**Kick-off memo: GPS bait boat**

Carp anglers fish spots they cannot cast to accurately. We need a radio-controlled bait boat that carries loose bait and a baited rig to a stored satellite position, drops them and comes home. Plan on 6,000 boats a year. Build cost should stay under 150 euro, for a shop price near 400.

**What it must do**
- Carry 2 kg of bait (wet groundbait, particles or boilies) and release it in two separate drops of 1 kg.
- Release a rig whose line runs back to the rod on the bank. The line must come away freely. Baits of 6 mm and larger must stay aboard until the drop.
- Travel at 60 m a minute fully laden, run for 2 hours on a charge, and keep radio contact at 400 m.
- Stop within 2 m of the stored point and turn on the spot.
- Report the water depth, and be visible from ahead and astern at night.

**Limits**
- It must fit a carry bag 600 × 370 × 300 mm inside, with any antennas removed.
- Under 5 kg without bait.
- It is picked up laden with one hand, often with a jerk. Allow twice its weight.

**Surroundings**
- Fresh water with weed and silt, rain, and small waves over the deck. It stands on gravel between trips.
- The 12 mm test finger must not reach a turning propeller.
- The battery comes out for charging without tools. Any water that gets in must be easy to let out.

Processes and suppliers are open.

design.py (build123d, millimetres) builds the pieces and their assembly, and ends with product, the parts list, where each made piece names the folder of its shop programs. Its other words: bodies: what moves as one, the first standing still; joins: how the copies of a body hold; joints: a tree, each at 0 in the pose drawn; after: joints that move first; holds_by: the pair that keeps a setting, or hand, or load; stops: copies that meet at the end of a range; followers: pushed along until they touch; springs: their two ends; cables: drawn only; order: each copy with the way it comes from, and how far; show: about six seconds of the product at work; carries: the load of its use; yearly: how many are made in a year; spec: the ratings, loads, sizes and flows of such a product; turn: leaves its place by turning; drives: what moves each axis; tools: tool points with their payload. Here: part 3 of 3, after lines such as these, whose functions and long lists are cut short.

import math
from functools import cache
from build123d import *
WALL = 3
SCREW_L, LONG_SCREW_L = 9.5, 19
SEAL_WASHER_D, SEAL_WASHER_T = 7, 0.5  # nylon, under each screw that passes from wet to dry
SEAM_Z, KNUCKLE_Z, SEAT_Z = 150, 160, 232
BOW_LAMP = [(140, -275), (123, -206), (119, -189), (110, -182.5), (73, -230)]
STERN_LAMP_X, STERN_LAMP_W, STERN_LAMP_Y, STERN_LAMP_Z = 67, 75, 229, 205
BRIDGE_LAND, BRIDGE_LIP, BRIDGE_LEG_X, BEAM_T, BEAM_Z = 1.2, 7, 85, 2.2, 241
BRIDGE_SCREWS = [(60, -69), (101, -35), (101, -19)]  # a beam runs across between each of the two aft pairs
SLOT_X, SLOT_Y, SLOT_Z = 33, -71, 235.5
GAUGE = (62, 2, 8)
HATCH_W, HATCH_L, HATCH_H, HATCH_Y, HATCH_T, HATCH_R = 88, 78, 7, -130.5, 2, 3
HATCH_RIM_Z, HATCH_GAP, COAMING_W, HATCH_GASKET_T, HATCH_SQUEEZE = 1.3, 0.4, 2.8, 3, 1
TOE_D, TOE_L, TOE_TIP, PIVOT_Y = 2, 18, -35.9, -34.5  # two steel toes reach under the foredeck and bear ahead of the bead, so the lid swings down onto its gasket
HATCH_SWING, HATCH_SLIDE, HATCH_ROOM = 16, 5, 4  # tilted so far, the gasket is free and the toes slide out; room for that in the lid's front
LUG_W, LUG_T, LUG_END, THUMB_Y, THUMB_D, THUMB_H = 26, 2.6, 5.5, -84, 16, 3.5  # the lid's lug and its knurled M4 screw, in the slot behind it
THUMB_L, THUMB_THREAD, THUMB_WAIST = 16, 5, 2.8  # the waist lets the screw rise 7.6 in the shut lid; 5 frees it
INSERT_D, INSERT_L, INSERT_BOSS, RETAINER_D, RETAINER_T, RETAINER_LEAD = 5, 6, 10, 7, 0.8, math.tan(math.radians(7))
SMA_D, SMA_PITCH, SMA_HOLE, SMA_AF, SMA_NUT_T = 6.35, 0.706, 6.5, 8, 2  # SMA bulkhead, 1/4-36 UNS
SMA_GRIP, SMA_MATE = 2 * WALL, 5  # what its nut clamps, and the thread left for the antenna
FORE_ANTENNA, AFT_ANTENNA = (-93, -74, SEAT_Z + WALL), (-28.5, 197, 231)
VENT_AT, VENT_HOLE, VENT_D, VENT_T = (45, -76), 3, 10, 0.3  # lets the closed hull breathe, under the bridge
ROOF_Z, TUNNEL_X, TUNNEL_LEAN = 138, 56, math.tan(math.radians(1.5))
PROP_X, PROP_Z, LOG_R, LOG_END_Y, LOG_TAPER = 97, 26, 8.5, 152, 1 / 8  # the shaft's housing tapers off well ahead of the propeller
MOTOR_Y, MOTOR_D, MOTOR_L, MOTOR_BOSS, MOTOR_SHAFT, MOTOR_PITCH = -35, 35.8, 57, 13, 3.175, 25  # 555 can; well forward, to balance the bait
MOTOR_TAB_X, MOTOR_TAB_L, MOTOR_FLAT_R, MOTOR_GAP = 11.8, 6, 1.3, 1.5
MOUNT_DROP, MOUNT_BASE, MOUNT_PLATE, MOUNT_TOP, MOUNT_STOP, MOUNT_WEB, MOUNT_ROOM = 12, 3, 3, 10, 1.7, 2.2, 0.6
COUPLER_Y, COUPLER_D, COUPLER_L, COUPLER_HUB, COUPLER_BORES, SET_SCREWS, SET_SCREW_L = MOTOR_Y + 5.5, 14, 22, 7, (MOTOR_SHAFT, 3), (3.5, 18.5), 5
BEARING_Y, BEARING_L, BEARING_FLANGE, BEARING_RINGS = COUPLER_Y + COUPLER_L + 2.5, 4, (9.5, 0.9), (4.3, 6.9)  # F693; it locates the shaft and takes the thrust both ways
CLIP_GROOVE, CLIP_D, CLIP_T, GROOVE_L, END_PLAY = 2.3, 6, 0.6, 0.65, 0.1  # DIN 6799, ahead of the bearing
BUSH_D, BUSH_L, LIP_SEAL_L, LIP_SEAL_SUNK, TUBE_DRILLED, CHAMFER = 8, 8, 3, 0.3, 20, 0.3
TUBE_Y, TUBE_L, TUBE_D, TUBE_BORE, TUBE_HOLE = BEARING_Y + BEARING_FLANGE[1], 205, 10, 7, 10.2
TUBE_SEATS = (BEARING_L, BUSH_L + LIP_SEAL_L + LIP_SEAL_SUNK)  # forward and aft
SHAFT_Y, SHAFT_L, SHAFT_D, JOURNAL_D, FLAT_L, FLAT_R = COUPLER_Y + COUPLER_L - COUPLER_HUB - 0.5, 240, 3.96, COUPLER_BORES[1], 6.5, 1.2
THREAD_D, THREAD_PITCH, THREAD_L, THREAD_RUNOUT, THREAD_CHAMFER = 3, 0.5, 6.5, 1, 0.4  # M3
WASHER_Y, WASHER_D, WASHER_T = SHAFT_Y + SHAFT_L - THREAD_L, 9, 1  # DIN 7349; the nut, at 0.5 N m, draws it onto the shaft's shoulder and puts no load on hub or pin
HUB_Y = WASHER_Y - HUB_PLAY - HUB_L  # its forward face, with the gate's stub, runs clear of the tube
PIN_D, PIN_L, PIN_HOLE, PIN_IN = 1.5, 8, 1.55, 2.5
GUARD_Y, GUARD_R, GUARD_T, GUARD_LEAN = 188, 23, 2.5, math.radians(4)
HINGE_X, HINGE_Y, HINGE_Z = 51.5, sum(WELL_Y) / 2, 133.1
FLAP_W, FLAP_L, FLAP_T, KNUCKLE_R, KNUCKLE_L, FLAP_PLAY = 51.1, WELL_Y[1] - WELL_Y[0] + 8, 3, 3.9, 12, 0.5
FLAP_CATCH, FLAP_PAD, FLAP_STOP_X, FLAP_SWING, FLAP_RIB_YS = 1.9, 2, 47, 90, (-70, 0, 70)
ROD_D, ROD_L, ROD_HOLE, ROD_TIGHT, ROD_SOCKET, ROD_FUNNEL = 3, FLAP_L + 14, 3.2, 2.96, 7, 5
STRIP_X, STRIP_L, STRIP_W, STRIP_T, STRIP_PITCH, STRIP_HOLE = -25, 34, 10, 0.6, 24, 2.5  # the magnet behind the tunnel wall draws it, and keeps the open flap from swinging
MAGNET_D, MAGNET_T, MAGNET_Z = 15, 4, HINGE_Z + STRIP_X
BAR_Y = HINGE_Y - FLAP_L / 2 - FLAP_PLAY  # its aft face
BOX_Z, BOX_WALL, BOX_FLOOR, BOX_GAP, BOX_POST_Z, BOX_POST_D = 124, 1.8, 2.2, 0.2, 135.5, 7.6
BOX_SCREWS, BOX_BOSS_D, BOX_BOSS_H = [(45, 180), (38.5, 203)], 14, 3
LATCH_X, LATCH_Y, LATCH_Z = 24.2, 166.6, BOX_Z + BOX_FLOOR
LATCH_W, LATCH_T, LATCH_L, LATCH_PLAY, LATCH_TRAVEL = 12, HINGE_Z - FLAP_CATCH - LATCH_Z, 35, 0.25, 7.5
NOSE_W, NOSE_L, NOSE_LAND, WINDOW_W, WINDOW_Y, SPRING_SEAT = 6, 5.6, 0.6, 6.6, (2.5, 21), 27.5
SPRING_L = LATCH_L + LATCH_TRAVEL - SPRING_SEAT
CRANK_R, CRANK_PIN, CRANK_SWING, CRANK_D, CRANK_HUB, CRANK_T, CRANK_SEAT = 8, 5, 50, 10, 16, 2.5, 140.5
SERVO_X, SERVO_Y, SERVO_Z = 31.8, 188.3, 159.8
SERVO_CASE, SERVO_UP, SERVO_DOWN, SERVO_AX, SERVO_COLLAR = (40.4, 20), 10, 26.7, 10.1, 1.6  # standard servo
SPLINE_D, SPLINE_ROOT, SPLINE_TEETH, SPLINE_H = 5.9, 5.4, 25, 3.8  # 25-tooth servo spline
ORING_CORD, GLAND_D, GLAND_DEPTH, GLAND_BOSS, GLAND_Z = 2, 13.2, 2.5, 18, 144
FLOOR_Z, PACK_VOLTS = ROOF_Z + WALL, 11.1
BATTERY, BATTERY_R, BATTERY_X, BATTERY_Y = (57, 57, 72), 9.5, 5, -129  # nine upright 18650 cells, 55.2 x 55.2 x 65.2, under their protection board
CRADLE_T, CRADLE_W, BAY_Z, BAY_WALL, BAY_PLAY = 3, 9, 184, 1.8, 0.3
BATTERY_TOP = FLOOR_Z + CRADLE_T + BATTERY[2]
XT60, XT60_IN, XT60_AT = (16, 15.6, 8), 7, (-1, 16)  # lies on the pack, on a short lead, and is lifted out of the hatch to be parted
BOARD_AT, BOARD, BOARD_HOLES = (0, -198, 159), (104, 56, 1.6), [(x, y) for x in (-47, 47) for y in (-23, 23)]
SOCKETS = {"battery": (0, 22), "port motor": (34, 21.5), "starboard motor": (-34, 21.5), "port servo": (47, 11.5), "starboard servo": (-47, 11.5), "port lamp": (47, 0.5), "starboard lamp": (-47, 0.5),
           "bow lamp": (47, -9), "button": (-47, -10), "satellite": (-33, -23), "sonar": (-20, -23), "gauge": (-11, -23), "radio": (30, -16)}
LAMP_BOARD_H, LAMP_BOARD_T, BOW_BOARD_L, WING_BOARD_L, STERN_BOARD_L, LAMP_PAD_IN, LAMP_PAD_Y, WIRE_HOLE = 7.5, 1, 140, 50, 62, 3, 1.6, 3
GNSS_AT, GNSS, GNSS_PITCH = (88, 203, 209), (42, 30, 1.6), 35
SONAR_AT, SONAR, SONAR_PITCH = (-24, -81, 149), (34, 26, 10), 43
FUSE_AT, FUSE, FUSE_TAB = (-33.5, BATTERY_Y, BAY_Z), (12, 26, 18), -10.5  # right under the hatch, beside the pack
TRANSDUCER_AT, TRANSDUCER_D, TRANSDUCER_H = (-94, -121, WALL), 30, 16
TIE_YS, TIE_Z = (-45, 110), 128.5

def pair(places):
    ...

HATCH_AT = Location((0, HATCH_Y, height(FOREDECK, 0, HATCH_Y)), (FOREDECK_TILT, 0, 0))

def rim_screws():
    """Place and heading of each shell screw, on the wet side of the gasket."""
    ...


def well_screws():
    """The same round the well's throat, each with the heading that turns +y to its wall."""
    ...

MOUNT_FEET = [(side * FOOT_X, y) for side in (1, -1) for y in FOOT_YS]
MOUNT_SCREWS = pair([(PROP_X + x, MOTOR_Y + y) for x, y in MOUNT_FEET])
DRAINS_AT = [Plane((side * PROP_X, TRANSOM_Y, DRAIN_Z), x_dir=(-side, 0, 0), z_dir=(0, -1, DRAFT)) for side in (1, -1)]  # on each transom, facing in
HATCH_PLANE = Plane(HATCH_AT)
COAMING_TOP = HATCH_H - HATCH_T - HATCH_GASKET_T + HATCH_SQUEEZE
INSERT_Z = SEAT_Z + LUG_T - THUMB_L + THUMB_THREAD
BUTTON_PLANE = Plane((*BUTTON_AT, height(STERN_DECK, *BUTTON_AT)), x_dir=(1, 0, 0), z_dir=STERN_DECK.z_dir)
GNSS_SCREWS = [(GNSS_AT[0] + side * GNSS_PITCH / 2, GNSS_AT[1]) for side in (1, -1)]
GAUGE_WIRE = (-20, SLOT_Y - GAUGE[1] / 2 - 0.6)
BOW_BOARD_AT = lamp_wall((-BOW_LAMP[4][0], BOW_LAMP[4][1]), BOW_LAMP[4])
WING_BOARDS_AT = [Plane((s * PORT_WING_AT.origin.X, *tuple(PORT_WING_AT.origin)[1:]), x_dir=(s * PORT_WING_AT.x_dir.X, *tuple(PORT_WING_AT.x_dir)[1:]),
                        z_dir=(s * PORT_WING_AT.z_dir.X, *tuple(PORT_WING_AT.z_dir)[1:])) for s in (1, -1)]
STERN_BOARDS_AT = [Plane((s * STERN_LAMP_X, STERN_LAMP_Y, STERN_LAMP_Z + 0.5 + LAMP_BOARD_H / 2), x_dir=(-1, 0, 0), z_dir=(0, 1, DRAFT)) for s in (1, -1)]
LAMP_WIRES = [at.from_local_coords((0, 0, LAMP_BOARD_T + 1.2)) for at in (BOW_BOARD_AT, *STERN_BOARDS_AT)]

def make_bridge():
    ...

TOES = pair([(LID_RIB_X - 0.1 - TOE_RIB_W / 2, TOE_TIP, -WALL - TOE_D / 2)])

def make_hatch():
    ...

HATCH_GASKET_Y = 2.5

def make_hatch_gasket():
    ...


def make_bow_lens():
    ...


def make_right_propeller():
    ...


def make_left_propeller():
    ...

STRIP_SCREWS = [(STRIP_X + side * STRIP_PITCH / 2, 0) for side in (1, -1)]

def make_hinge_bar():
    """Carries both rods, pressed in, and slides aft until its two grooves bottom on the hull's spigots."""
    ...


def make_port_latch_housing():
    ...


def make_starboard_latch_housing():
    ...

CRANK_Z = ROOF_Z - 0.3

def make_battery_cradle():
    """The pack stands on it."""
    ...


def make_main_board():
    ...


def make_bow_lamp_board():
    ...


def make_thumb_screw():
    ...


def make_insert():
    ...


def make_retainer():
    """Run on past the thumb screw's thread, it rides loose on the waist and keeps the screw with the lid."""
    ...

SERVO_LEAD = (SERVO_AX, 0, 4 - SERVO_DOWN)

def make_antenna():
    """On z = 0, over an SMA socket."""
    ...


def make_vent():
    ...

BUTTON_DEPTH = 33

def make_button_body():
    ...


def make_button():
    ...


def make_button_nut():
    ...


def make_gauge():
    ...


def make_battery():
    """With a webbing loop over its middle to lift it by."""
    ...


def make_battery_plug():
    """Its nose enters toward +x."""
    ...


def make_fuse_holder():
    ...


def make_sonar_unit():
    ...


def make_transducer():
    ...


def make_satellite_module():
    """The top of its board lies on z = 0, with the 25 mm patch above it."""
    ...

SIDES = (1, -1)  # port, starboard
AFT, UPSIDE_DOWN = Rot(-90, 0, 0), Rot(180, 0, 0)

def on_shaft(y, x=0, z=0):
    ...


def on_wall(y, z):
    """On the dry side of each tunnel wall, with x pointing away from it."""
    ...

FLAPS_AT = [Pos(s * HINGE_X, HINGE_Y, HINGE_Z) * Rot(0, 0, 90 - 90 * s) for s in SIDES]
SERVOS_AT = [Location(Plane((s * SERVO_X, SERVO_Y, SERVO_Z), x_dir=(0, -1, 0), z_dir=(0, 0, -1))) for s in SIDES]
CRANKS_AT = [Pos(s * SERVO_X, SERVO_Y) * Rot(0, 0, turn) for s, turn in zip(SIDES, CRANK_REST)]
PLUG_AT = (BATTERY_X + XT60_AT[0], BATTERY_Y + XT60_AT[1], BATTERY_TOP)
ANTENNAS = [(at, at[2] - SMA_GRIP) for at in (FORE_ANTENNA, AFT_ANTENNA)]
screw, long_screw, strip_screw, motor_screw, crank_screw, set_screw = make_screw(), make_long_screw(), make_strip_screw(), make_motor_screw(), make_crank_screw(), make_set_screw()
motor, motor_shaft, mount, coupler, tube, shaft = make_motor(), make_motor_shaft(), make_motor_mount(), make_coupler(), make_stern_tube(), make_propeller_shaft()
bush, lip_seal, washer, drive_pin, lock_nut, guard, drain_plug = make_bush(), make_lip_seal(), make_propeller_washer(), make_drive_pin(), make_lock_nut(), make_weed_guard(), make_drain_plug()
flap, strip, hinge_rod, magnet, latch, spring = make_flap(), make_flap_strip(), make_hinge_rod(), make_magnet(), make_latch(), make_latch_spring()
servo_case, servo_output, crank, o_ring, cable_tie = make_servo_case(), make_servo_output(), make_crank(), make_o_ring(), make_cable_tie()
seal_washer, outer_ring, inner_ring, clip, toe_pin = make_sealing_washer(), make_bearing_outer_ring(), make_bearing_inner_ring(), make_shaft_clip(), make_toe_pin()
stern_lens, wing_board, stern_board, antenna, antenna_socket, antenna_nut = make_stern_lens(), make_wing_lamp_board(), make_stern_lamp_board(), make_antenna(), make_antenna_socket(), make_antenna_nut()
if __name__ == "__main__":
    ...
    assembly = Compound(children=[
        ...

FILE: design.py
        *[Pos(x, y, GNSS_AT[2] - GNSS[2]) * UPSIDE_DOWN * screw for x, y in GNSS_SCREWS],  # Screw
        *[Pos(x, y, SEAT_Z - WALL - SEAL_WASHER_T) * seal_washer for x, y in pair(BRIDGE_SCREWS)],  # Sealing washer
        *[at * Pos(0, 0, CRANK_SEAT - SEAL_WASHER_T) * seal_washer for at in CRANKS_AT],  # Sealing washer
        Pos(*VENT_AT, SEAT_Z - WALL) * make_vent(),  # Vent membrane-1
        Location() * make_bridge(),  # Bridge-1
        HATCH_AT * make_hatch(),  # Hatch-1
        HATCH_AT * Pos(0, HATCH_GASKET_Y, HATCH_H - HATCH_T - HATCH_GASKET_T) * make_hatch_gasket(),  # Hatch gasket-1
        *[HATCH_AT * Pos(at) * AFT * toe_pin for at in TOES],  # Toe pin
        Pos(0, THUMB_Y, INSERT_Z) * make_insert(),  # Hatch insert-1
        Pos(0, THUMB_Y, INSERT_Z) * make_retainer(),  # Retaining washer-1
        Pos(0, THUMB_Y, SEAT_Z + LUG_T) * make_thumb_screw(),  # Hatch screw-1
        Location() * make_bow_lens(),  # Bow lens-1
        *[Pos(s * STERN_LAMP_X, 0) * stern_lens for s in SIDES],  # Stern lens
        Location(BOW_BOARD_AT) * make_bow_lamp_board(),  # Bow lamp board-1
        *[Location(at) * wing_board for at in WING_BOARDS_AT],  # Wing lamp board
        *[Location(at) * stern_board for at in STERN_BOARDS_AT],  # Stern lamp board
        Pos(0, SLOT_Y - GAUGE[1] / 2 - 0.05, SLOT_Z) * make_gauge(),  # Battery gauge-1
        *[Pos(x, y, under) * antenna_socket for (x, y, _), under in ANTENNAS],  # Antenna socket
        *[Pos(at) * antenna_nut for at, _ in ANTENNAS],  # Antenna nut
        Pos(FORE_ANTENNA) * Pos(0, 0, SMA_NUT_T) * antenna,  # Antenna-1
        Pos(AFT_ANTENNA) * Pos(0, 0, SMA_NUT_T) * make_antenna(),  # Sonar antenna-1
        Location(BUTTON_PLANE) * make_button_body(),  # Main switch-1
        Location(BUTTON_PLANE) * make_button(),  # Main switch button-1
        Location(BUTTON_PLANE.offset(-WALL - 3)) * make_button_nut(),  # Main switch nut-1
        Pos(GNSS_AT) * make_satellite_module(),  # Satellite module-1
        *[at * mount for at in on_shaft(MOTOR_Y)],  # Motor mount
        *[at * AFT * motor for at in on_shaft(MOTOR_Y)],  # Motor
        *[at * AFT * motor_shaft for at in on_shaft(MOTOR_Y)],  # Motor shaft
        *[at * AFT * motor_screw for s in SIDES for at in on_shaft(MOTOR_Y + MOUNT_PLATE, s * MOTOR_PITCH / 2)],  # Motor screw, thread lock
        *[at * AFT * coupler for at in on_shaft(COUPLER_Y)],  # Coupler
        *[at * set_screw for z, r in zip(SET_SCREWS, (MOTOR_FLAT_R, FLAT_R)) for at in on_shaft(COUPLER_Y + z, 0, r + SET_SCREW_L)],  # Set screw, thread lock
        *[at * AFT * tube for at in on_shaft(TUBE_Y)],  # Stern tube
        *[at * AFT * outer_ring for at in on_shaft(BEARING_Y)],  # Bearing outer ring
        *[at * AFT * inner_ring for at in on_shaft(BEARING_Y)],  # Bearing inner ring
        *[at * AFT * clip for at in on_shaft(BEARING_Y - END_PLAY - CLIP_T)],  # Shaft clip
        *[at * AFT * bush for at in on_shaft(TUBE_Y + TUBE_L - TUBE_SEATS[1])],  # Bush
        *[at * AFT * lip_seal for at in on_shaft(TUBE_Y + TUBE_L - LIP_SEAL_SUNK - LIP_SEAL_L)],  # Lip seal
        *[at * AFT * shaft for at in on_shaft(SHAFT_Y)],  # Propeller shaft
        *[at * drive_pin for at in on_shaft(HUB_Y + PIN_IN, 0, -PIN_L / 2)],  # Drive pin
        on_shaft(HUB_Y)[0] * AFT * make_left_propeller(),  # Left-hand propeller-1
        on_shaft(HUB_Y)[1] * AFT * make_right_propeller(),  # Right-hand propeller-1
        *[at * AFT * washer for at in on_shaft(WASHER_Y)],  # Propeller washer
        *[at * AFT * lock_nut for at in on_shaft(WASHER_Y + WASHER_T)],  # Lock nut
        *[at * guard for at in on_shaft(GUARD_Y)],  # Weed guard
        *[Location(at) * drain_plug for at in DRAINS_AT],  # Drain plug
        *[at * flap for at in FLAPS_AT],  # Flap
        *[at * Pos(STRIP_X, 0, -FLAP_PAD - STRIP_T) * strip for at in FLAPS_AT],  # Flap strip
        *[at * Pos(x, y, -FLAP_PAD - STRIP_T) * UPSIDE_DOWN * strip_screw for at in FLAPS_AT for x, y in STRIP_SCREWS],  # Strip screw
        *[Pos(s * HINGE_X, BAR_Y - ROD_SOCKET, HINGE_Z) * AFT * hinge_rod for s in SIDES],  # Hinge rod
        Location() * make_hinge_bar(),  # Hinge bar-1
        *[at * Rot(0, 90, 0) * magnet for at in on_wall(HINGE_Y, MAGNET_Z)],  # Flap magnet
        Location() * make_port_latch_housing(),  # Port latch housing-1
        Location() * make_starboard_latch_housing(),  # Starboard latch housing-1
        *[Pos(x, y, BOX_Z) * UPSIDE_DOWN * long_screw for x, y in pair(BOX_SCREWS)],  # Housing screw
        *[Pos(s * LATCH_X, LATCH_Y, LATCH_Z) * latch for s in SIDES],  # Latch
        *[Pos(s * LATCH_X, LATCH_Y + SPRING_SEAT, LATCH_Z + LATCH_T / 2) * AFT * spring for s in SIDES],  # Latch spring
        *[at * servo_case for at in SERVOS_AT],  # Servo
        *[at * Pos(0, 0, SERVO_Z) * UPSIDE_DOWN * servo_output for at in CRANKS_AT],  # Servo output
        *[at * crank for at in CRANKS_AT],  # Crank
        *[at * Pos(0, 0, CRANK_SEAT - SEAL_WASHER_T) * UPSIDE_DOWN * crank_screw for at in CRANKS_AT],  # Crank screw, thread lock
        *[Pos(s * SERVO_X, SERVO_Y, ROOF_Z + GLAND_DEPTH - ORING_CORD / 2 - 0.2) * o_ring for s in SIDES],  # O-ring
        Pos(BOARD_AT) * make_main_board(),  # Main board-1
        Pos(BATTERY_X, BATTERY_Y, FLOOR_Z) * make_battery_cradle(),  # Battery cradle-1
        Pos(BATTERY_X, BATTERY_Y, FLOOR_Z + CRADLE_T) * make_battery(),  # Battery-1
        Pos(PLUG_AT) * make_battery_plug(),  # Battery plug-1
        Pos(FUSE_AT) * make_fuse_holder(),  # Fuse holder-1
        Pos(SONAR_AT) * make_sonar_unit(),  # Sonar unit-1
        Pos(TRANSDUCER_AT) * make_transducer(),  # Sonar transducer-1
        *[at * cable_tie for y in TIE_YS for at in on_wall(y, TIE_Z)],  # Cable tie
    ])

# ================================================================ Harness
def lead(d, colour, *corners):
    """A cable along straight runs, bent at 3.3 diameters."""
    points = [Vector(p) for p in corners]
    ways = [(b - a).normalized() for a, b in zip(points, points[1:])]
    through = [(points[0], ways[0])]
    for corner, before, after in zip(points[1:], ways, ways[1:]):
        cut = 3.3 * d * math.tan(math.radians(before.get_angle(after)) / 2)
        through += [(corner - before * cut, before), (corner + after * cut, after)]
    through.append((points[-1], ways[-1]))
    return {"d": d, "finish": f"{colour} plastic", "through": [["frame", [round(v, 2) for v in p], [round(v, 3) for v in way]] for p, way in through]}


def socket(name, up, x=0, y=0):
    """From a socket of the main board straight up to that height."""
    x, y = BOARD_AT[0] + SOCKETS[name][0] + x, BOARD_AT[1] + SOCKETS[name][1] + y
    return (x, y, BOARD_AT[2] + BOARD[2]), (x, y, up)


def ribbon(d, colours, plug, pins, *corners, fan=0):
    """Cores side by side from a socket whose pins run that way; at the far end they fan out upward."""
    cables = []
    for k, colour in enumerate(colours):
        n = k - (len(colours) - 1) / 2
        pin, shift = Vector(pins) * 2 * n, Vector(math.copysign(1, plug[0][0]), 1, 1) * 0.75 * d * n
        way = [Vector(p) + shift for p in corners]
        cables.append(lead(d, colour, pin + plug[0], pin + plug[1] + (0, 0, shift.Z), *way[:-1], way[-1] + (0, 0, fan * n)))
    return cables


def lane(x, z, high, end):
    """Down from the bow compartment and aft through the ties on the tunnel wall."""
    return (x, -165, high), (x, -85, z), (x, end, z)


def harness():
    plug_x, plug_y, plug_z = PLUG_AT[0] + XT60_IN - XT60[0], PLUG_AT[1], BATTERY_TOP + 2.5
    fuse_x, fuse_y, fuse_z = FUSE_AT[0], FUSE_AT[1], FUSE_AT[2] + FUSE[2] / 2
    sonar_x, sonar_y, sonar_z = *SONAR_AT[:2], SONAR_AT[2] + SONAR[2]
    bow, (fore, fore_z), (aft, aft_z) = LAMP_WIRES[0], *ANTENNAS
    gnss_x, gnss_y, gnss_z = GNSS_AT[0], GNSS_AT[1] - 11, GNSS_AT[2] - 3
    twin = ("black", "red")
    cables = [
        lead(2.6, "red", (plug_x, plug_y + 3.6, plug_z), (-25, plug_y + 3.6, plug_z), (fuse_x, -96, 208), (fuse_x, -96, fuse_z), (fuse_x, fuse_y + FUSE[1] / 2, fuse_z)),
        lead(2.6, "red", (fuse_x, fuse_y - FUSE[1] / 2, fuse_z), (fuse_x, -171, fuse_z), *socket("battery", 186, 2.5)[::-1]),
        lead(2.6, "black", (plug_x, plug_y - 3.6, plug_z), (-29, plug_y - 3.6, plug_z), (-29, -132, 208), (-29, -160, 198), (-29, -176, 182), *socket("battery", 180, -2.5)[::-1]),
        *ribbon(1.1, twin, socket("bow lamp", 172), (0, -1), (25, bow.Y, 166), (0, bow.Y, 166), bow, fan=2.4),
        lead(3, "grey", *socket("satellite", 181), (0, -198, 188), (71, -190, 184), *lane(71, 129, 176, 135), (gnss_x, 168, 160), (gnss_x, 176, gnss_z), (gnss_x, gnss_y, gnss_z)),
        lead(1.4, "black", *socket("radio", 175, 5, -5), (-55, -185, 177), (-55, -110, 195), (*fore[:2], 205), (*fore[:2], fore_z - 8)),
        *ribbon(1.1, ("black", "yellow"), socket("gauge", 182), (-1, 0), (-51, -180, 186), (-51, -95, 200), (*GAUGE_WIRE, 210), (*GAUGE_WIRE, SLOT_Z)),
        *ribbon(1.2, twin, socket("sonar", 178), (-1, 0), (-52, -175, 180), (-52, -90, 180), (sonar_x + 10, sonar_y - 6, 180), (sonar_x + 10, sonar_y - 6, sonar_z)),
        lead(3, "black", Vector(TRANSDUCER_AT) + (0, 0, TRANSDUCER_H), (*TRANSDUCER_AT[:2], 174), (sonar_x - 10, sonar_y - 6, 174), (sonar_x - 10, sonar_y - 6, sonar_z)),
        lead(1.8, "black", (sonar_x - 10, sonar_y + 6, sonar_z), (sonar_x - 10, sonar_y + 6, 168), (-78, sonar_y + 6, 168), (-78, 10, 129), (-66, 80, 125), (-66, 135, 125), (-76, 215, 165), (-76, 215, 192),
             (aft[0], 215, 192), (*aft[:2], 200), (*aft[:2], aft_z - 8)),
    ]
    for tab, z in ((-4, 132.5), (4, 129.5)):
        under, end = (BUTTON_PLANE.from_local_coords((tab, 0, -BUTTON_DEPTH - more)) for more in (12, 0))
        cables.append(lead(1.4, "blue", *socket("button", 178 - tab / 2, 0, tab * 0.3), *lane(-71, z, z + 46, 135), (-71, 178, z + 25), under, end))
    for s, side, stern, wing in zip(SIDES, ("port", "starboard"), LAMP_WIRES[1:], WING_BOARDS_AT):
        for way, colour in ((-1, "red"), (1, "black")):
            tab, back, x = s * (PROP_X + way * MOTOR_TAB_X), MOTOR_Y - MOTOR_L - MOTOR_TAB_L, s * (82 + 1.1 * way)
            cables.append(lead(2, colour, *socket(f"{side} motor", 170 - 1.1 * way, s * way * 2), (x, -155, 166), (x, back - 14, 70), (tab, back - 10, 45), (tab, back - 10, PROP_Z), (tab, back, PROP_Z)))
        servo_y, servo_z = SERVO_Y - SERVO_LEAD[0], SERVO_Z - SERVO_LEAD[2]
        cables += ribbon(1.2, ("brown", "red", "orange"), socket(f"{side} servo", 176), (0, -s), *lane(s * 63, 132, 176, 135), (s * 63, servo_y - 7, 150), (s * 63, servo_y - 7, servo_z),
                         (s * SERVO_X, servo_y - 7, servo_z), (s * SERVO_X, servo_y - 0.9, servo_z))
        cables += ribbon(1.1, twin, socket(f"{side} lamp", 178), (0, -s), *lane(s * 67, 132, 178, 135), (stern.X, stern.Y, 165), stern, fan=2.4)
        lift = LAMP_BOARD_T + 0.55
        for colour, y in zip(twin, (-LAMP_PAD_Y, LAMP_PAD_Y)):
            start = BOW_BOARD_AT.from_local_coords((s * (BOW_BOARD_L / 2 - LAMP_PAD_IN), y, lift))
            corner = BOW_BOARD_AT.from_local_coords((s * (BOW_LAMP[4][0] + 1), y * (s > 0), lift + (y > 0) * 1.2))
            cables.append(lead(1.1, colour, start, corner, wing.from_local_coords((LAMP_PAD_IN - WING_BOARD_L / 2, y, lift))))
    return cables


# ================================================================ Product
def copies(name, *numbers):
    return [f"{name}-{n}" for n in numbers]


def made(name, material, finish, **more):
    return {name: {"folder": name.lower().replace(" ", "_").replace("-", "_"), "material": material, "finish": finish, **more}}


def bought(name, sold_as, material, finish, grams, *threads):
    return {name: {"bought": sold_as, "material": material, "finish": finish, "grams": grams, **({"threads": list(threads)} if threads else {})}}


def thread(male, d, pitch, start, end):
    return {"male": male, "d": d, "pitch": pitch, "from": list(start), "to": list(end)}


def put(names, way=(0, 0, 1), travel=30):
    return {"put": [names] if isinstance(names, str) else names, "from": list(way), "travel": travel}


SCREW_USES = {"rim": len(rim_screws()), "well": len(well_screws()), "mount": len(MOUNT_SCREWS), "servo": 8, "board": 4, "sonar": 2, "fuse": 1, "guard": 8, "bar": 2, "bridge": 2 * len(BRIDGE_SCREWS), "satellite": 2}
SCREWS, used = {}, 0
for use, count in SCREW_USES.items():
    SCREWS[use], used = copies("Screw", *range(used + 1, used + count + 1)), used + count
BRIDGE_WASHERS = copies("Sealing washer", *range(1, SCREW_USES["bridge"] + 1))
CRANK_WASHERS = copies("Sealing washer", *[len(BRIDGE_WASHERS) + n for n in (1, 2)])
UP, DOWN, ASTERN, AHEAD = (0, 0, 1), (0, 0, -1), (0, 1, 0), (0, -1, 0)
SHELL = "#596068 paint"
MOTOR = "brushed DC motor 555, 12 V, 6500 rpm, 0.032 N m, 2.1 A, stall 0.25 N m, with suppression capacitors"  # at its rating it takes 23.3 W and loses 6, which warms its can by 60 K
SERVO = "hobby servo standard 55 g, metal gears, potentiometer, 1 N m"
BEARING = "flanged ball bearing F693-2RS, 3 x 8 x 4, stainless, sealed"
SWITCH = "sealed latching main switch 16 mm, 3 A"
SMA = "SMA bulkhead socket, 13 mm thread, with sealing ring"
SMA_PLUG = thread(False, SMA_D, SMA_PITCH, (0, 0, 0), (0, 0, SMA_MATE))
PROPELLERS, HOUSINGS = ("Left-hand propeller-1", "Right-hand propeller-1"), ("Port latch housing-1", "Starboard latch housing-1")
EACH = list(zip((1, 2), SIDES, ("port", "starboard")))
MOTOR_SCREW, SET_SCREW, CRANK_SCREW = (f"{use} screw, thread lock" for use in ("Motor", "Set", "Crank"))
LID_AXIS, LID_WAY = HATCH_PLANE.from_local_coords((0, PIVOT_Y, COAMING_TOP - HATCH_SQUEEZE)), HATCH_PLANE.y_dir.rotate(Axis.X, HATCH_SWING)
PROP_RPM, OPEN = 5200, 6.5  # the propeller at its rated torque on the pack's voltage; the stroke that the crank gives the latch

product = {
    "name": "GPS fishing bait boat",
    "yearly": 6000,
    "pieces": {
        **made("Hull", "ABS", SHELL), **made("Deck", "ABS", SHELL), **made("Bridge", "PBT-GF30", "black plastic"), **made("Hatch", "ABS", SHELL),
        **made("Bow lens", "PC", "white plastic"), **made("Stern lens", "PC", "#e8321c plastic"),
        **made("Rim gasket", "foam", "black foam"), **made("Hatch gasket", "foam", "black foam"), **made("Battery cradle", "foam", "grey foam"),
        **made("Motor mount", "PA6-GF30", "black plastic"),
        **made("Stern tube", "brass C360", "brass"),
        **made("Propeller shaft", "stainless steel 303", "stainless steel", threads=[thread(True, THREAD_D, THREAD_PITCH, (0, 0, SHAFT_L), (0, 0, SHAFT_L - THREAD_L + THREAD_RUNOUT))]),
        **made("Left-hand propeller", "PA6-GF30", "black plastic"), **made("Right-hand propeller", "PA6-GF30", "black plastic"),
        **made("Weed guard", "PA6-GF30", "black plastic"), **made("Drain plug", "rubber EPDM", "black rubber"),
        **made("Flap", "PBT-GF30", "black plastic"), **made("Flap strip", "stainless steel 430", "stainless steel"), **made("Hinge rod", "stainless steel 304", "stainless steel"),
        **made("Hinge bar", "ABS", "black plastic"), **made("Port latch housing", "ABS", "black plastic"), **made("Starboard latch housing", "ABS", "black plastic"),
        **made("Latch", "acetal (POM)", "black plastic"), **made("Crank", "acetal (POM)", "black plastic"), **made("Latch spring", "stainless steel 304", "stainless steel"),
        **made("Main board", "FR4", "green plastic"), **made("Bow lamp board", "FR4", "white plastic"), **made("Wing lamp board", "FR4", "white plastic"), **made("Stern lamp board", "FR4", "white plastic"),
        **{name: {"bought": size, "material": "stainless steel 304", "finish": "stainless steel"} for name, size in (
            ("Screw", f"TAPPING 2.9x{SCREW_L}"), ("Housing screw", f"TAPPING 2.9x{LONG_SCREW_L}"), ("Strip screw", "TAPPING 2.2x5"), (MOTOR_SCREW, "ISO7045 M3x6"),
            (CRANK_SCREW, "ISO7045 M3x8"), (SET_SCREW, f"ISO4026 M3x{SET_SCREW_L}"), ("Lock nut", f"ISO10511 M{THREAD_D}"), ("Shaft clip", f"DIN6799 {CLIP_GROOVE}"), ("Drive pin", "ISO2338 1.5x8"))},
        **bought("Toe pin", f"grooved pin {TOE_D} x {TOE_L}, full-length parallel grooves, stainless, ISO 8740", "stainless steel 304", "stainless steel", 0.42),
        "Sealing washer": {"bought": "NYLON M3"},
        **bought("Vent membrane", "self-adhesive vent patch 10 mm, ePTFE membrane on a PET carrier", "PET", "white plastic", 0.05),
        "O-ring": {"bought": "ORING 10x2", "material": "rubber NBR", "finish": "black rubber"},
        "Flap magnet": {"bought": f"MAGNET {MAGNET_D}x{MAGNET_T}"},
        "Hatch insert": {"bought": f"INSERT M4x{INSERT_L}"},
        **bought("Hatch screw", f"captive knurled thumb screw M4 x {THUMB_L}, waisted, thread {THUMB_THREAD}", "stainless steel 304", "blackened steel", 6,
                 thread(True, 4, 0.7, (0, 0, THUMB_THREAD - THUMB_L), (0, 0, -THUMB_L))),
        **bought("Retaining washer", "threaded nylon retaining washer for M4 captive screws", "pa6", "white plastic", 0.03, thread(False, 4, 0.7, (0, 0, RETAINER_T), (0, 0, 0))),
        **bought("Coupler", "flexible jaw coupling 14 x 22, bores 3.175 and 3, 0.7 N m, for 0.2 mm and 1 degree out of line", "aluminium 6061-T6", "aluminium", 7,
                 *[thread(False, 3, 0.5, (0, -COUPLER_D / 2, z), (0, -d / 2, z)) for z, d in zip(SET_SCREWS, COUPLER_BORES)]),
        **bought("Bush", "sintered bronze bush 4 x 8 x 8", "sintered bronze SINT-A50, oil-soaked", "bronze, brass-coloured", 2),
        **bought("Lip seal", "rotary shaft seal 4 x 8 x 3, nbr", "rubber NBR", "black rubber", 0.2),
        **bought("Bearing outer ring", BEARING, "stainless steel 420", "stainless steel", 0.7), **bought("Bearing inner ring", BEARING, "stainless steel 420", "stainless steel", 0.2),
        **bought("Propeller washer", "washer DIN 7349 M3, 3.2 x 9 x 1, A2", "stainless steel 304", "stainless steel", 0.4),
        **bought("Motor", MOTOR, "steel", "zinc steel", 214, *[thread(False, 3, 0.5, (s * MOTOR_PITCH / 2, 0, 0), (s * MOTOR_PITCH / 2, 0, -3.5)) for s in SIDES]),
        **bought("Motor shaft", MOTOR, "steel", "steel", 1),
        **bought("Servo", SERVO, "pa6, glass-filled", "black plastic", 54),
        **bought("Servo output", SERVO, "brass", "brass", 1.2, thread(False, 3, 0.5, (0, 0, SERVO_UP + SERVO_COLLAR + SPLINE_H), (0, 0, SERVO_UP + SERVO_COLLAR - 1.2))),
        **bought("Antenna", "433 MHz helical whip antenna 112 mm with SMA plug", "TPU over copper wire", "black plastic", 9, SMA_PLUG),
        **bought("Sonar antenna", "2.4 GHz sleeve dipole whip antenna 112 mm with SMA plug", "TPU over copper wire", "black plastic", 9, SMA_PLUG),
        **bought("Antenna socket", SMA, "brass", "gold", 3.5, thread(True, SMA_D, SMA_PITCH, (0, 0, SMA_GRIP + SMA_NUT_T + SMA_MATE), (0, 0, 0))),
        **bought("Antenna nut", "SMA nut 1/4-36", "brass", "blackened steel", 0.4, thread(False, SMA_D, SMA_PITCH, (0, 0, 0), (0, 0, SMA_NUT_T))),
        **bought("Main switch", SWITCH, "stainless steel 304", "blackened steel", 14, thread(True, 16, 1, (0, 0, 0), (0, 0, -15))),
        **bought("Main switch button", SWITCH, "stainless steel 304", "blackened steel", 2.3),
        **bought("Main switch nut", SWITCH, "nickel brass", "nickel", 2.4, thread(False, 16, 1, (0, 0, 3), (0, 0, 0))),
        **bought("Battery gauge", "potted LED battery gauge 3S, 12 V 0.1 W", "epoxy", "black plastic", 2),
        **bought("Satellite module", "GPS module with patch antenna, compass and gyro, 5 V 0.3 W", "FR4 and ceramic", "blue plastic", 18),
        **bought("Battery", "lithium-ion battery pack 3S3P 18650, 11.1 V 10.5 Ah, with protection board, thermistor, lifting loop and XT60 socket on a lead", "cells in a pvc sleeve", "blue plastic", 470),
        **bought("Battery plug", "XT60 plug, 30 A", "pa6", "yellow plastic", 4),
        **bought("Fuse holder", "splash-proof holder with blade fuse 10 A", "pvc", "black plastic", 10),
        **bought("Sonar unit", "echo sounder unit with 2.4 GHz link, 12 V 1 W", "ABS", "grey plastic", 22),
        **bought("Sonar transducer", "potted sonar transducer 115 kHz", "epoxy", "black plastic", 35),
        **bought("Cable tie", "cable tie on adhesive base", "pa6", "white plastic", 0.6),
    },
    "bodies": {
        "frame": ["Hull-1"],
        **{f"{side} shaft": [*[f"{name}-{n}" for name in ("Motor shaft", "Coupler", "Propeller shaft", "Bearing inner ring", "Shaft clip", "Drive pin", "Propeller washer", "Lock nut")],
                             *copies(SET_SCREW, n, n + 2), PROPELLERS[n - 1]] for n, _, side in EACH},
        **{f"{side} flap": [f"Flap-{n}", f"Flap strip-{n}", *copies("Strip screw", 2 * n - 1, 2 * n)] for n, _, side in EACH},
        **{f"{side} crank": [*[f"{name}-{n}" for name in ("Servo output", "Crank", CRANK_SCREW)], CRANK_WASHERS[n - 1]] for n, _, side in EACH},
        **{f"{side} latch": [f"Latch-{n}"] for n, _, side in EACH},
        "button": ["Main switch button-1"],
    },
    "joins": [
        *[[f"{name}-{n}", f"Stern tube-{n}", "press"] for name in ("Bush", "Lip seal") for n in (1, 2)],
        *[[f"Bearing outer ring-{n}", f"Stern tube-{n}", "glue"] for n in (1, 2)],  # retaining compound in the H7 seat; the inner ring is a push fit between shoulder and clip
        *[[f"Shaft clip-{n}", f"Propeller shaft-{n}", "snap"] for n in (1, 2)],
        *[[f"{name}-{n}", "Hull-1", "press"] for name in ("Drain plug", "O-ring") for n in (1, 2)],
        *[[name, "Hull-1", "glue"] for name in (*copies("Stern tube", 1, 2), *copies("Flap magnet", 1, 2), *copies("Cable tie", 1, 2, 3, 4), "Sonar transducer-1", "Battery cradle-1")],
        *[[name, "Deck-1", "glue"] for name in ("Vent membrane-1", "Bow lens-1", "Bow lamp board-1", *copies("Stern lens", 1, 2), *copies("Wing lamp board", 1, 2), *copies("Stern lamp board", 1, 2))],
        ["Battery gauge-1", "Bridge-1", "glue"], ["Hatch gasket-1", "Hatch-1", "glue"],
        ["Battery plug-1", "Battery-1", "press"],
        ["Hatch insert-1", "Deck-1", "press"], *[[f"{name}-{n}", seat, "press"] for name, seat in (("Hinge rod", "Hinge bar-1"), ("Toe pin", "Hatch-1")) for n in (1, 2)],
    ],
    "joints": [
        *[{"name": f"{side} propeller", "type": "hinge", "on": "frame", "moves": f"{side} shaft", "at": [s * PROP_X, MOTOR_Y, PROP_Z], "axis": [0, s, 0]} for _, s, side in EACH],
        *[{"name": f"{side} servo", "type": "hinge", "on": "frame", "moves": f"{side} crank", "at": [s * SERVO_X, SERVO_Y, CRANK_Z], "axis": [0, 0, -s], "range": [0, CRANK_SWING]} for _, s, side in EACH],
        *[{"name": f"{side} latch", "type": "slide", "on": "frame", "moves": f"{side} latch", "at": [s * LATCH_X, LATCH_Y, LATCH_Z + LATCH_T / 2], "axis": [0, 1, 0], "range": [0, LATCH_TRAVEL]} for _, s, side in EACH],
        *[{"name": f"{side} flap", "type": "hinge", "on": "frame", "moves": f"{side} flap", "at": [s * HINGE_X, HINGE_Y, HINGE_Z], "axis": [0, -s, 0], "range": [0, FLAP_SWING],
           "after": {f"{side} servo": CRANK_SWING}, "holds_by": [f"Latch-{n}", f"Flap-{n}"]} for n, s, side in EACH],
        {"name": "main switch", "type": "slide", "on": "frame", "moves": "button", "at": list(BUTTON_PLANE.origin), "axis": list(-BUTTON_PLANE.z_dir), "range": [0, 2.5]},  # it latches inside the bought unit
    ],
    "stops": [
        *[{"joint": f"{side} flap", "at": FLAP_SWING, "between": [f"Flap-{n}", "Hull-1"]} for n, _, side in EACH],
        *[{"joint": f"{side} latch", "at": at, "between": [f"Latch-{n}", HOUSINGS[n - 1]]} for n, _, side in EACH for at in (0, LATCH_TRAVEL)],
    ],
    "followers": [{"joint": f"{side} latch", "between": [f"Latch-{n}", f"Crank-{n}"], "toward": -1} for n, _, side in EACH],
    "springs": [{"copy": f"Latch spring-{n}", "from": [f"{side} latch", [s * LATCH_X, LATCH_Y + SPRING_SEAT, LATCH_Z + LATCH_T / 2]],
                 "to": ["frame", [s * LATCH_X, LATCH_Y + SPRING_SEAT + SPRING_L, LATCH_Z + LATCH_T / 2]]} for n, s, side in EACH],
    "drives": [
        *[{"joint": f"{side} propeller", "by": [f"Motor-{n}", f"Motor shaft-{n}"], "rated": 0.032, "peak": 0.05, "speed": PROP_RPM * 6} for n, _, side in EACH],
        *[{"joint": f"{side} servo", "by": [f"Servo-{n}", f"Servo output-{n}"], "rated": 0.33, "peak": 0.8, "speed": 300} for n, _, side in EACH],
    ],
    "tools": [{"on": f"Flap-{n}", "at": [s * (HINGE_X - FLAP_W / 2), HINGE_Y, HINGE_Z + KNUCKLE_R], "payload_kg": 1} for n, s, _ in EACH],
    "carries": [{"on": copies("Flap", 1, 2), "newtons": 20}],
    # Supply rails
    #   Pack, 11.1 V (12.6 full), 10.5 Ah: XT60 plug, 10 A blade fuse, XT30 socket on the main board, in 1.5 mm2 wire.
    #   Switched 11.1 V, 4.9 A under way and 9 A at most: a high-side transistor that the main switch turns on. Off, it cuts drives, servos and all else.
    #   Servo rails, 5 V, 3 A each: a step-down converter for each servo (2.5 A as it starts or stalls), switched on only for the drop.
    #   Logic, 5 V, 2 A: a third converter, for the satellite module and the 3.3 V regulator (0.2 A: controller and radio).
    #   Lamp rail and sonar rail, 11.1 V: each behind a resettable fuse of 0.5 A, which guards the thin leads.
    # Loads
    #   Motors: a 6 A bridge driver each, which itself holds the current to 3 A and shuts down when hot; after 2 s at that limit the controller stops the fouled
    #   propeller and flashes the lamps. Twisted red and black 0.75 mm2 leads from the VH sockets.
    #   Servos: pulses from the controller, whose two ends are trimmed once the crank is on its spline; brown, red and orange leads to 2.54 mm headers.
    #   Lamps: one low-side transistor; twin leads to the bow board (and on to its wings) and to each stern board.
    #   Satellite, compass and gyro module: serial line and I2C; grey six-core lead. Radio, 433 MHz: coax from the module's own socket to the forward antenna.
    #   Sonar unit (twin lead; transducer lead; coax to the aft antenna) and battery gauge (black and yellow leads): sonar rail.
    #   Main switch: two blue leads to the transistor's gate. There are no brakes, encoders or fans.
    "cables": harness(),
    "order": [
        {"put": ["Hull-1"]},
        *[step for n, s, side in EACH for step in (
            {"group": f"{side} motor unit", "steps": [
                {"put": [f"Motor mount-{n}"]}, put(f"Coupler-{n}"), put([f"Motor-{n}", f"Motor shaft-{n}"], AHEAD), put(copies(MOTOR_SCREW, n, n + 2), ASTERN, 10),
                put(copies(SET_SCREW, n), UP, 10)]},
            put(f"@{side} motor unit", UP, 155), put(SCREWS["mount"][len(MOUNT_FEET) * (n - 1):len(MOUNT_FEET) * n], UP, 155),
            {"group": f"{side} stern tube", "steps": [
                {"put": [f"Stern tube-{n}"]}, put([f"Bearing outer ring-{n}", f"Bearing inner ring-{n}"], AHEAD), put(f"Bush-{n}", ASTERN),
                put(f"Propeller shaft-{n}", ASTERN, SHAFT_L), put(f"Shaft clip-{n}", UP, 10),
                put(f"Lip seal-{n}", ASTERN, 40)]},  # last and back first, over a sleeve that covers shoulder and pin hole
            put(f"@{side} stern tube", ASTERN, 280), put(copies(SET_SCREW, n + 2), UP, 145),
            put(f"Drive pin-{n}", DOWN), put(PROPELLERS[n - 1], ASTERN, 80), put(f"Propeller washer-{n}", ASTERN, 60), put(f"Lock nut-{n}", ASTERN, 60))],
        put(copies("Drain plug", 1, 2), -DRAINS_AT[0].z_dir, 30), put(copies("Weed guard", 1, 2), DOWN, 60), put(SCREWS["guard"], DOWN, 60),
        *[put([f"Servo-{n}", f"Servo output-{n}"], UP, 40) for n in (1, 2)], put(SCREWS["servo"], UP, 40),
        put(copies("O-ring", 1, 2), DOWN, 145), put(copies("Crank", 1, 2), DOWN, 155), put(CRANK_WASHERS, DOWN, 155), put(copies(CRANK_SCREW, 1, 2), DOWN, 155),
        *[step for n, s, side in EACH for step in (
            {"group": f"{side} latch unit", "steps": [
                {"put": [HOUSINGS[n - 1]]}, {"group": f"{side} slide", "steps": [{"put": [f"Latch-{n}"]}, put(f"Latch spring-{n}", ASTERN)]}, put(f"@{side} slide", UP, 20)]},
            put(f"@{side} latch unit", DOWN, 145), put(copies("Housing screw", 2 * n - 1, 2 * n), DOWN, 150))],
        put(copies("Flap magnet", 1, 2), UP, 60), put(copies("Cable tie", 1, 2, 3, 4), UP, 40), put("Sonar transducer-1", UP, 165),
        put(["Sonar unit-1", "Fuse holder-1", "Main board-1"]), put(SCREWS["sonar"] + SCREWS["fuse"] + SCREWS["board"]),
        put("Battery cradle-1", UP, 50),
        put("Rim gasket-1", UP, 70),
        {"group": "upper shell", "steps": [
            {"put": ["Deck-1"]}, put(["Bow lamp board-1", *copies("Wing lamp board", 1, 2), *copies("Stern lamp board", 1, 2)], UP, 60), put(["Bow lens-1", *copies("Stern lens", 1, 2)], UP, 60),
            put("Hatch insert-1"), put("Vent membrane-1", DOWN, 15), put("Bridge-1"), put(BRIDGE_WASHERS, DOWN, 15), put(SCREWS["bridge"], DOWN, 15),
            put("Battery gauge-1"), put(copies("Antenna socket", 1, 2), DOWN, 20), put(copies("Antenna nut", 1, 2)),
            put(["Main switch-1", "Main switch button-1"], BUTTON_PLANE.z_dir, 40), put("Main switch nut-1", -BUTTON_PLANE.z_dir, 40),
            put("Satellite module-1", DOWN, 60), put(SCREWS["satellite"], DOWN, 60)]},
        put("@upper shell", UP, 70), put(SCREWS["rim"] + SCREWS["well"], DOWN, 20),
        *[{"group": f"{side} door", "steps": [{"put": [f"Flap-{n}"]}, put(f"Flap strip-{n}", DOWN, 10), put(copies("Strip screw", 2 * n - 1, 2 * n), DOWN, 10)]} for n, _, side in EACH],
        {"group": "doors", "steps": [{"put": ["Hinge bar-1"]}, put(copies("Hinge rod", 1, 2), ASTERN, 20), put("@port door", ASTERN, ROD_L), put("@starboard door", ASTERN, ROD_L)]},
        {"put": ["@doors"], "path": [[0, -ROD_SOCKET, 0], [0, 0, -145]]}, put(SCREWS["bar"], DOWN, 145),
        {"group": "pack", "steps": [{"put": ["Battery-1"]}, put("Battery plug-1", (-1, 0, 0), 15)]}, put("@pack", UP, 100),
        {"group": "lid", "steps": [{"put": ["Hatch-1"]}, put("Hatch gasket-1", -HATCH_PLANE.z_dir, 20), put(copies("Toe pin", 1, 2), -HATCH_PLANE.y_dir, 25)]},
        put("Retaining washer-1"),
        {"put": ["@lid"], "turn": {"at": list(LID_AXIS), "axis": [1, 0, 0], "angle": HATCH_SWING}, "path": [list(LID_WAY * HATCH_SLIDE), [0, 0, 30]]}, put("Hatch screw-1"),
        put(["Antenna-1", "Sonar antenna-1"]),
    ],
    "show": [
        {"move": {"main switch": 2.5}, "seconds": 0.3},
        {"light": True, "seconds": 0.2},
        {"move": {"port propeller": 1080, "starboard propeller": 1080}, "seconds": 1.2, "steady": True},
        {"move": {"port servo": CRANK_SWING}, "seconds": 0.4},
        {"move": {"port flap": FLAP_SWING}, "seconds": 0.6},
        {"move": {"port propeller": 1440, "starboard propeller": 720}, "seconds": 0.5, "steady": True},
        {"move": {"port propeller": 2160, "starboard propeller": 1440}, "seconds": 0.8, "steady": True},
        {"move": {"starboard servo": CRANK_SWING}, "seconds": 0.4},
        {"move": {"starboard flap": FLAP_SWING}, "seconds": 0.6},
        {"move": {"port propeller": 2880, "starboard propeller": 2160}, "seconds": 0.8, "steady": True},
        {"move": {"port flap": 0, "starboard flap": 0}, "seconds": 0.7},
        {"move": {"port servo": 0, "starboard servo": 0}, "seconds": 0.4},
    ],
    "spec": {
        "grams": 4000,
        "volts": PACK_VOLTS, "watts": 54, "run_hours": 2,
        "work": [{"drive": f"{side} servo", "by": "motor", "out": f"{side} latch", "travel": OPEN, "newtons": 11, "rated": 330} for _, _, side in EACH],  # the spring, and friction under a full well
        "loads": [{"on": "Bridge-1", "newtons": 120, "way": list(UP), "at": [0, BRIDGE_SCREWS[2][1], BEAM_Z]}],  # snatched up by the bridge, laden: twice its weight
    },
}
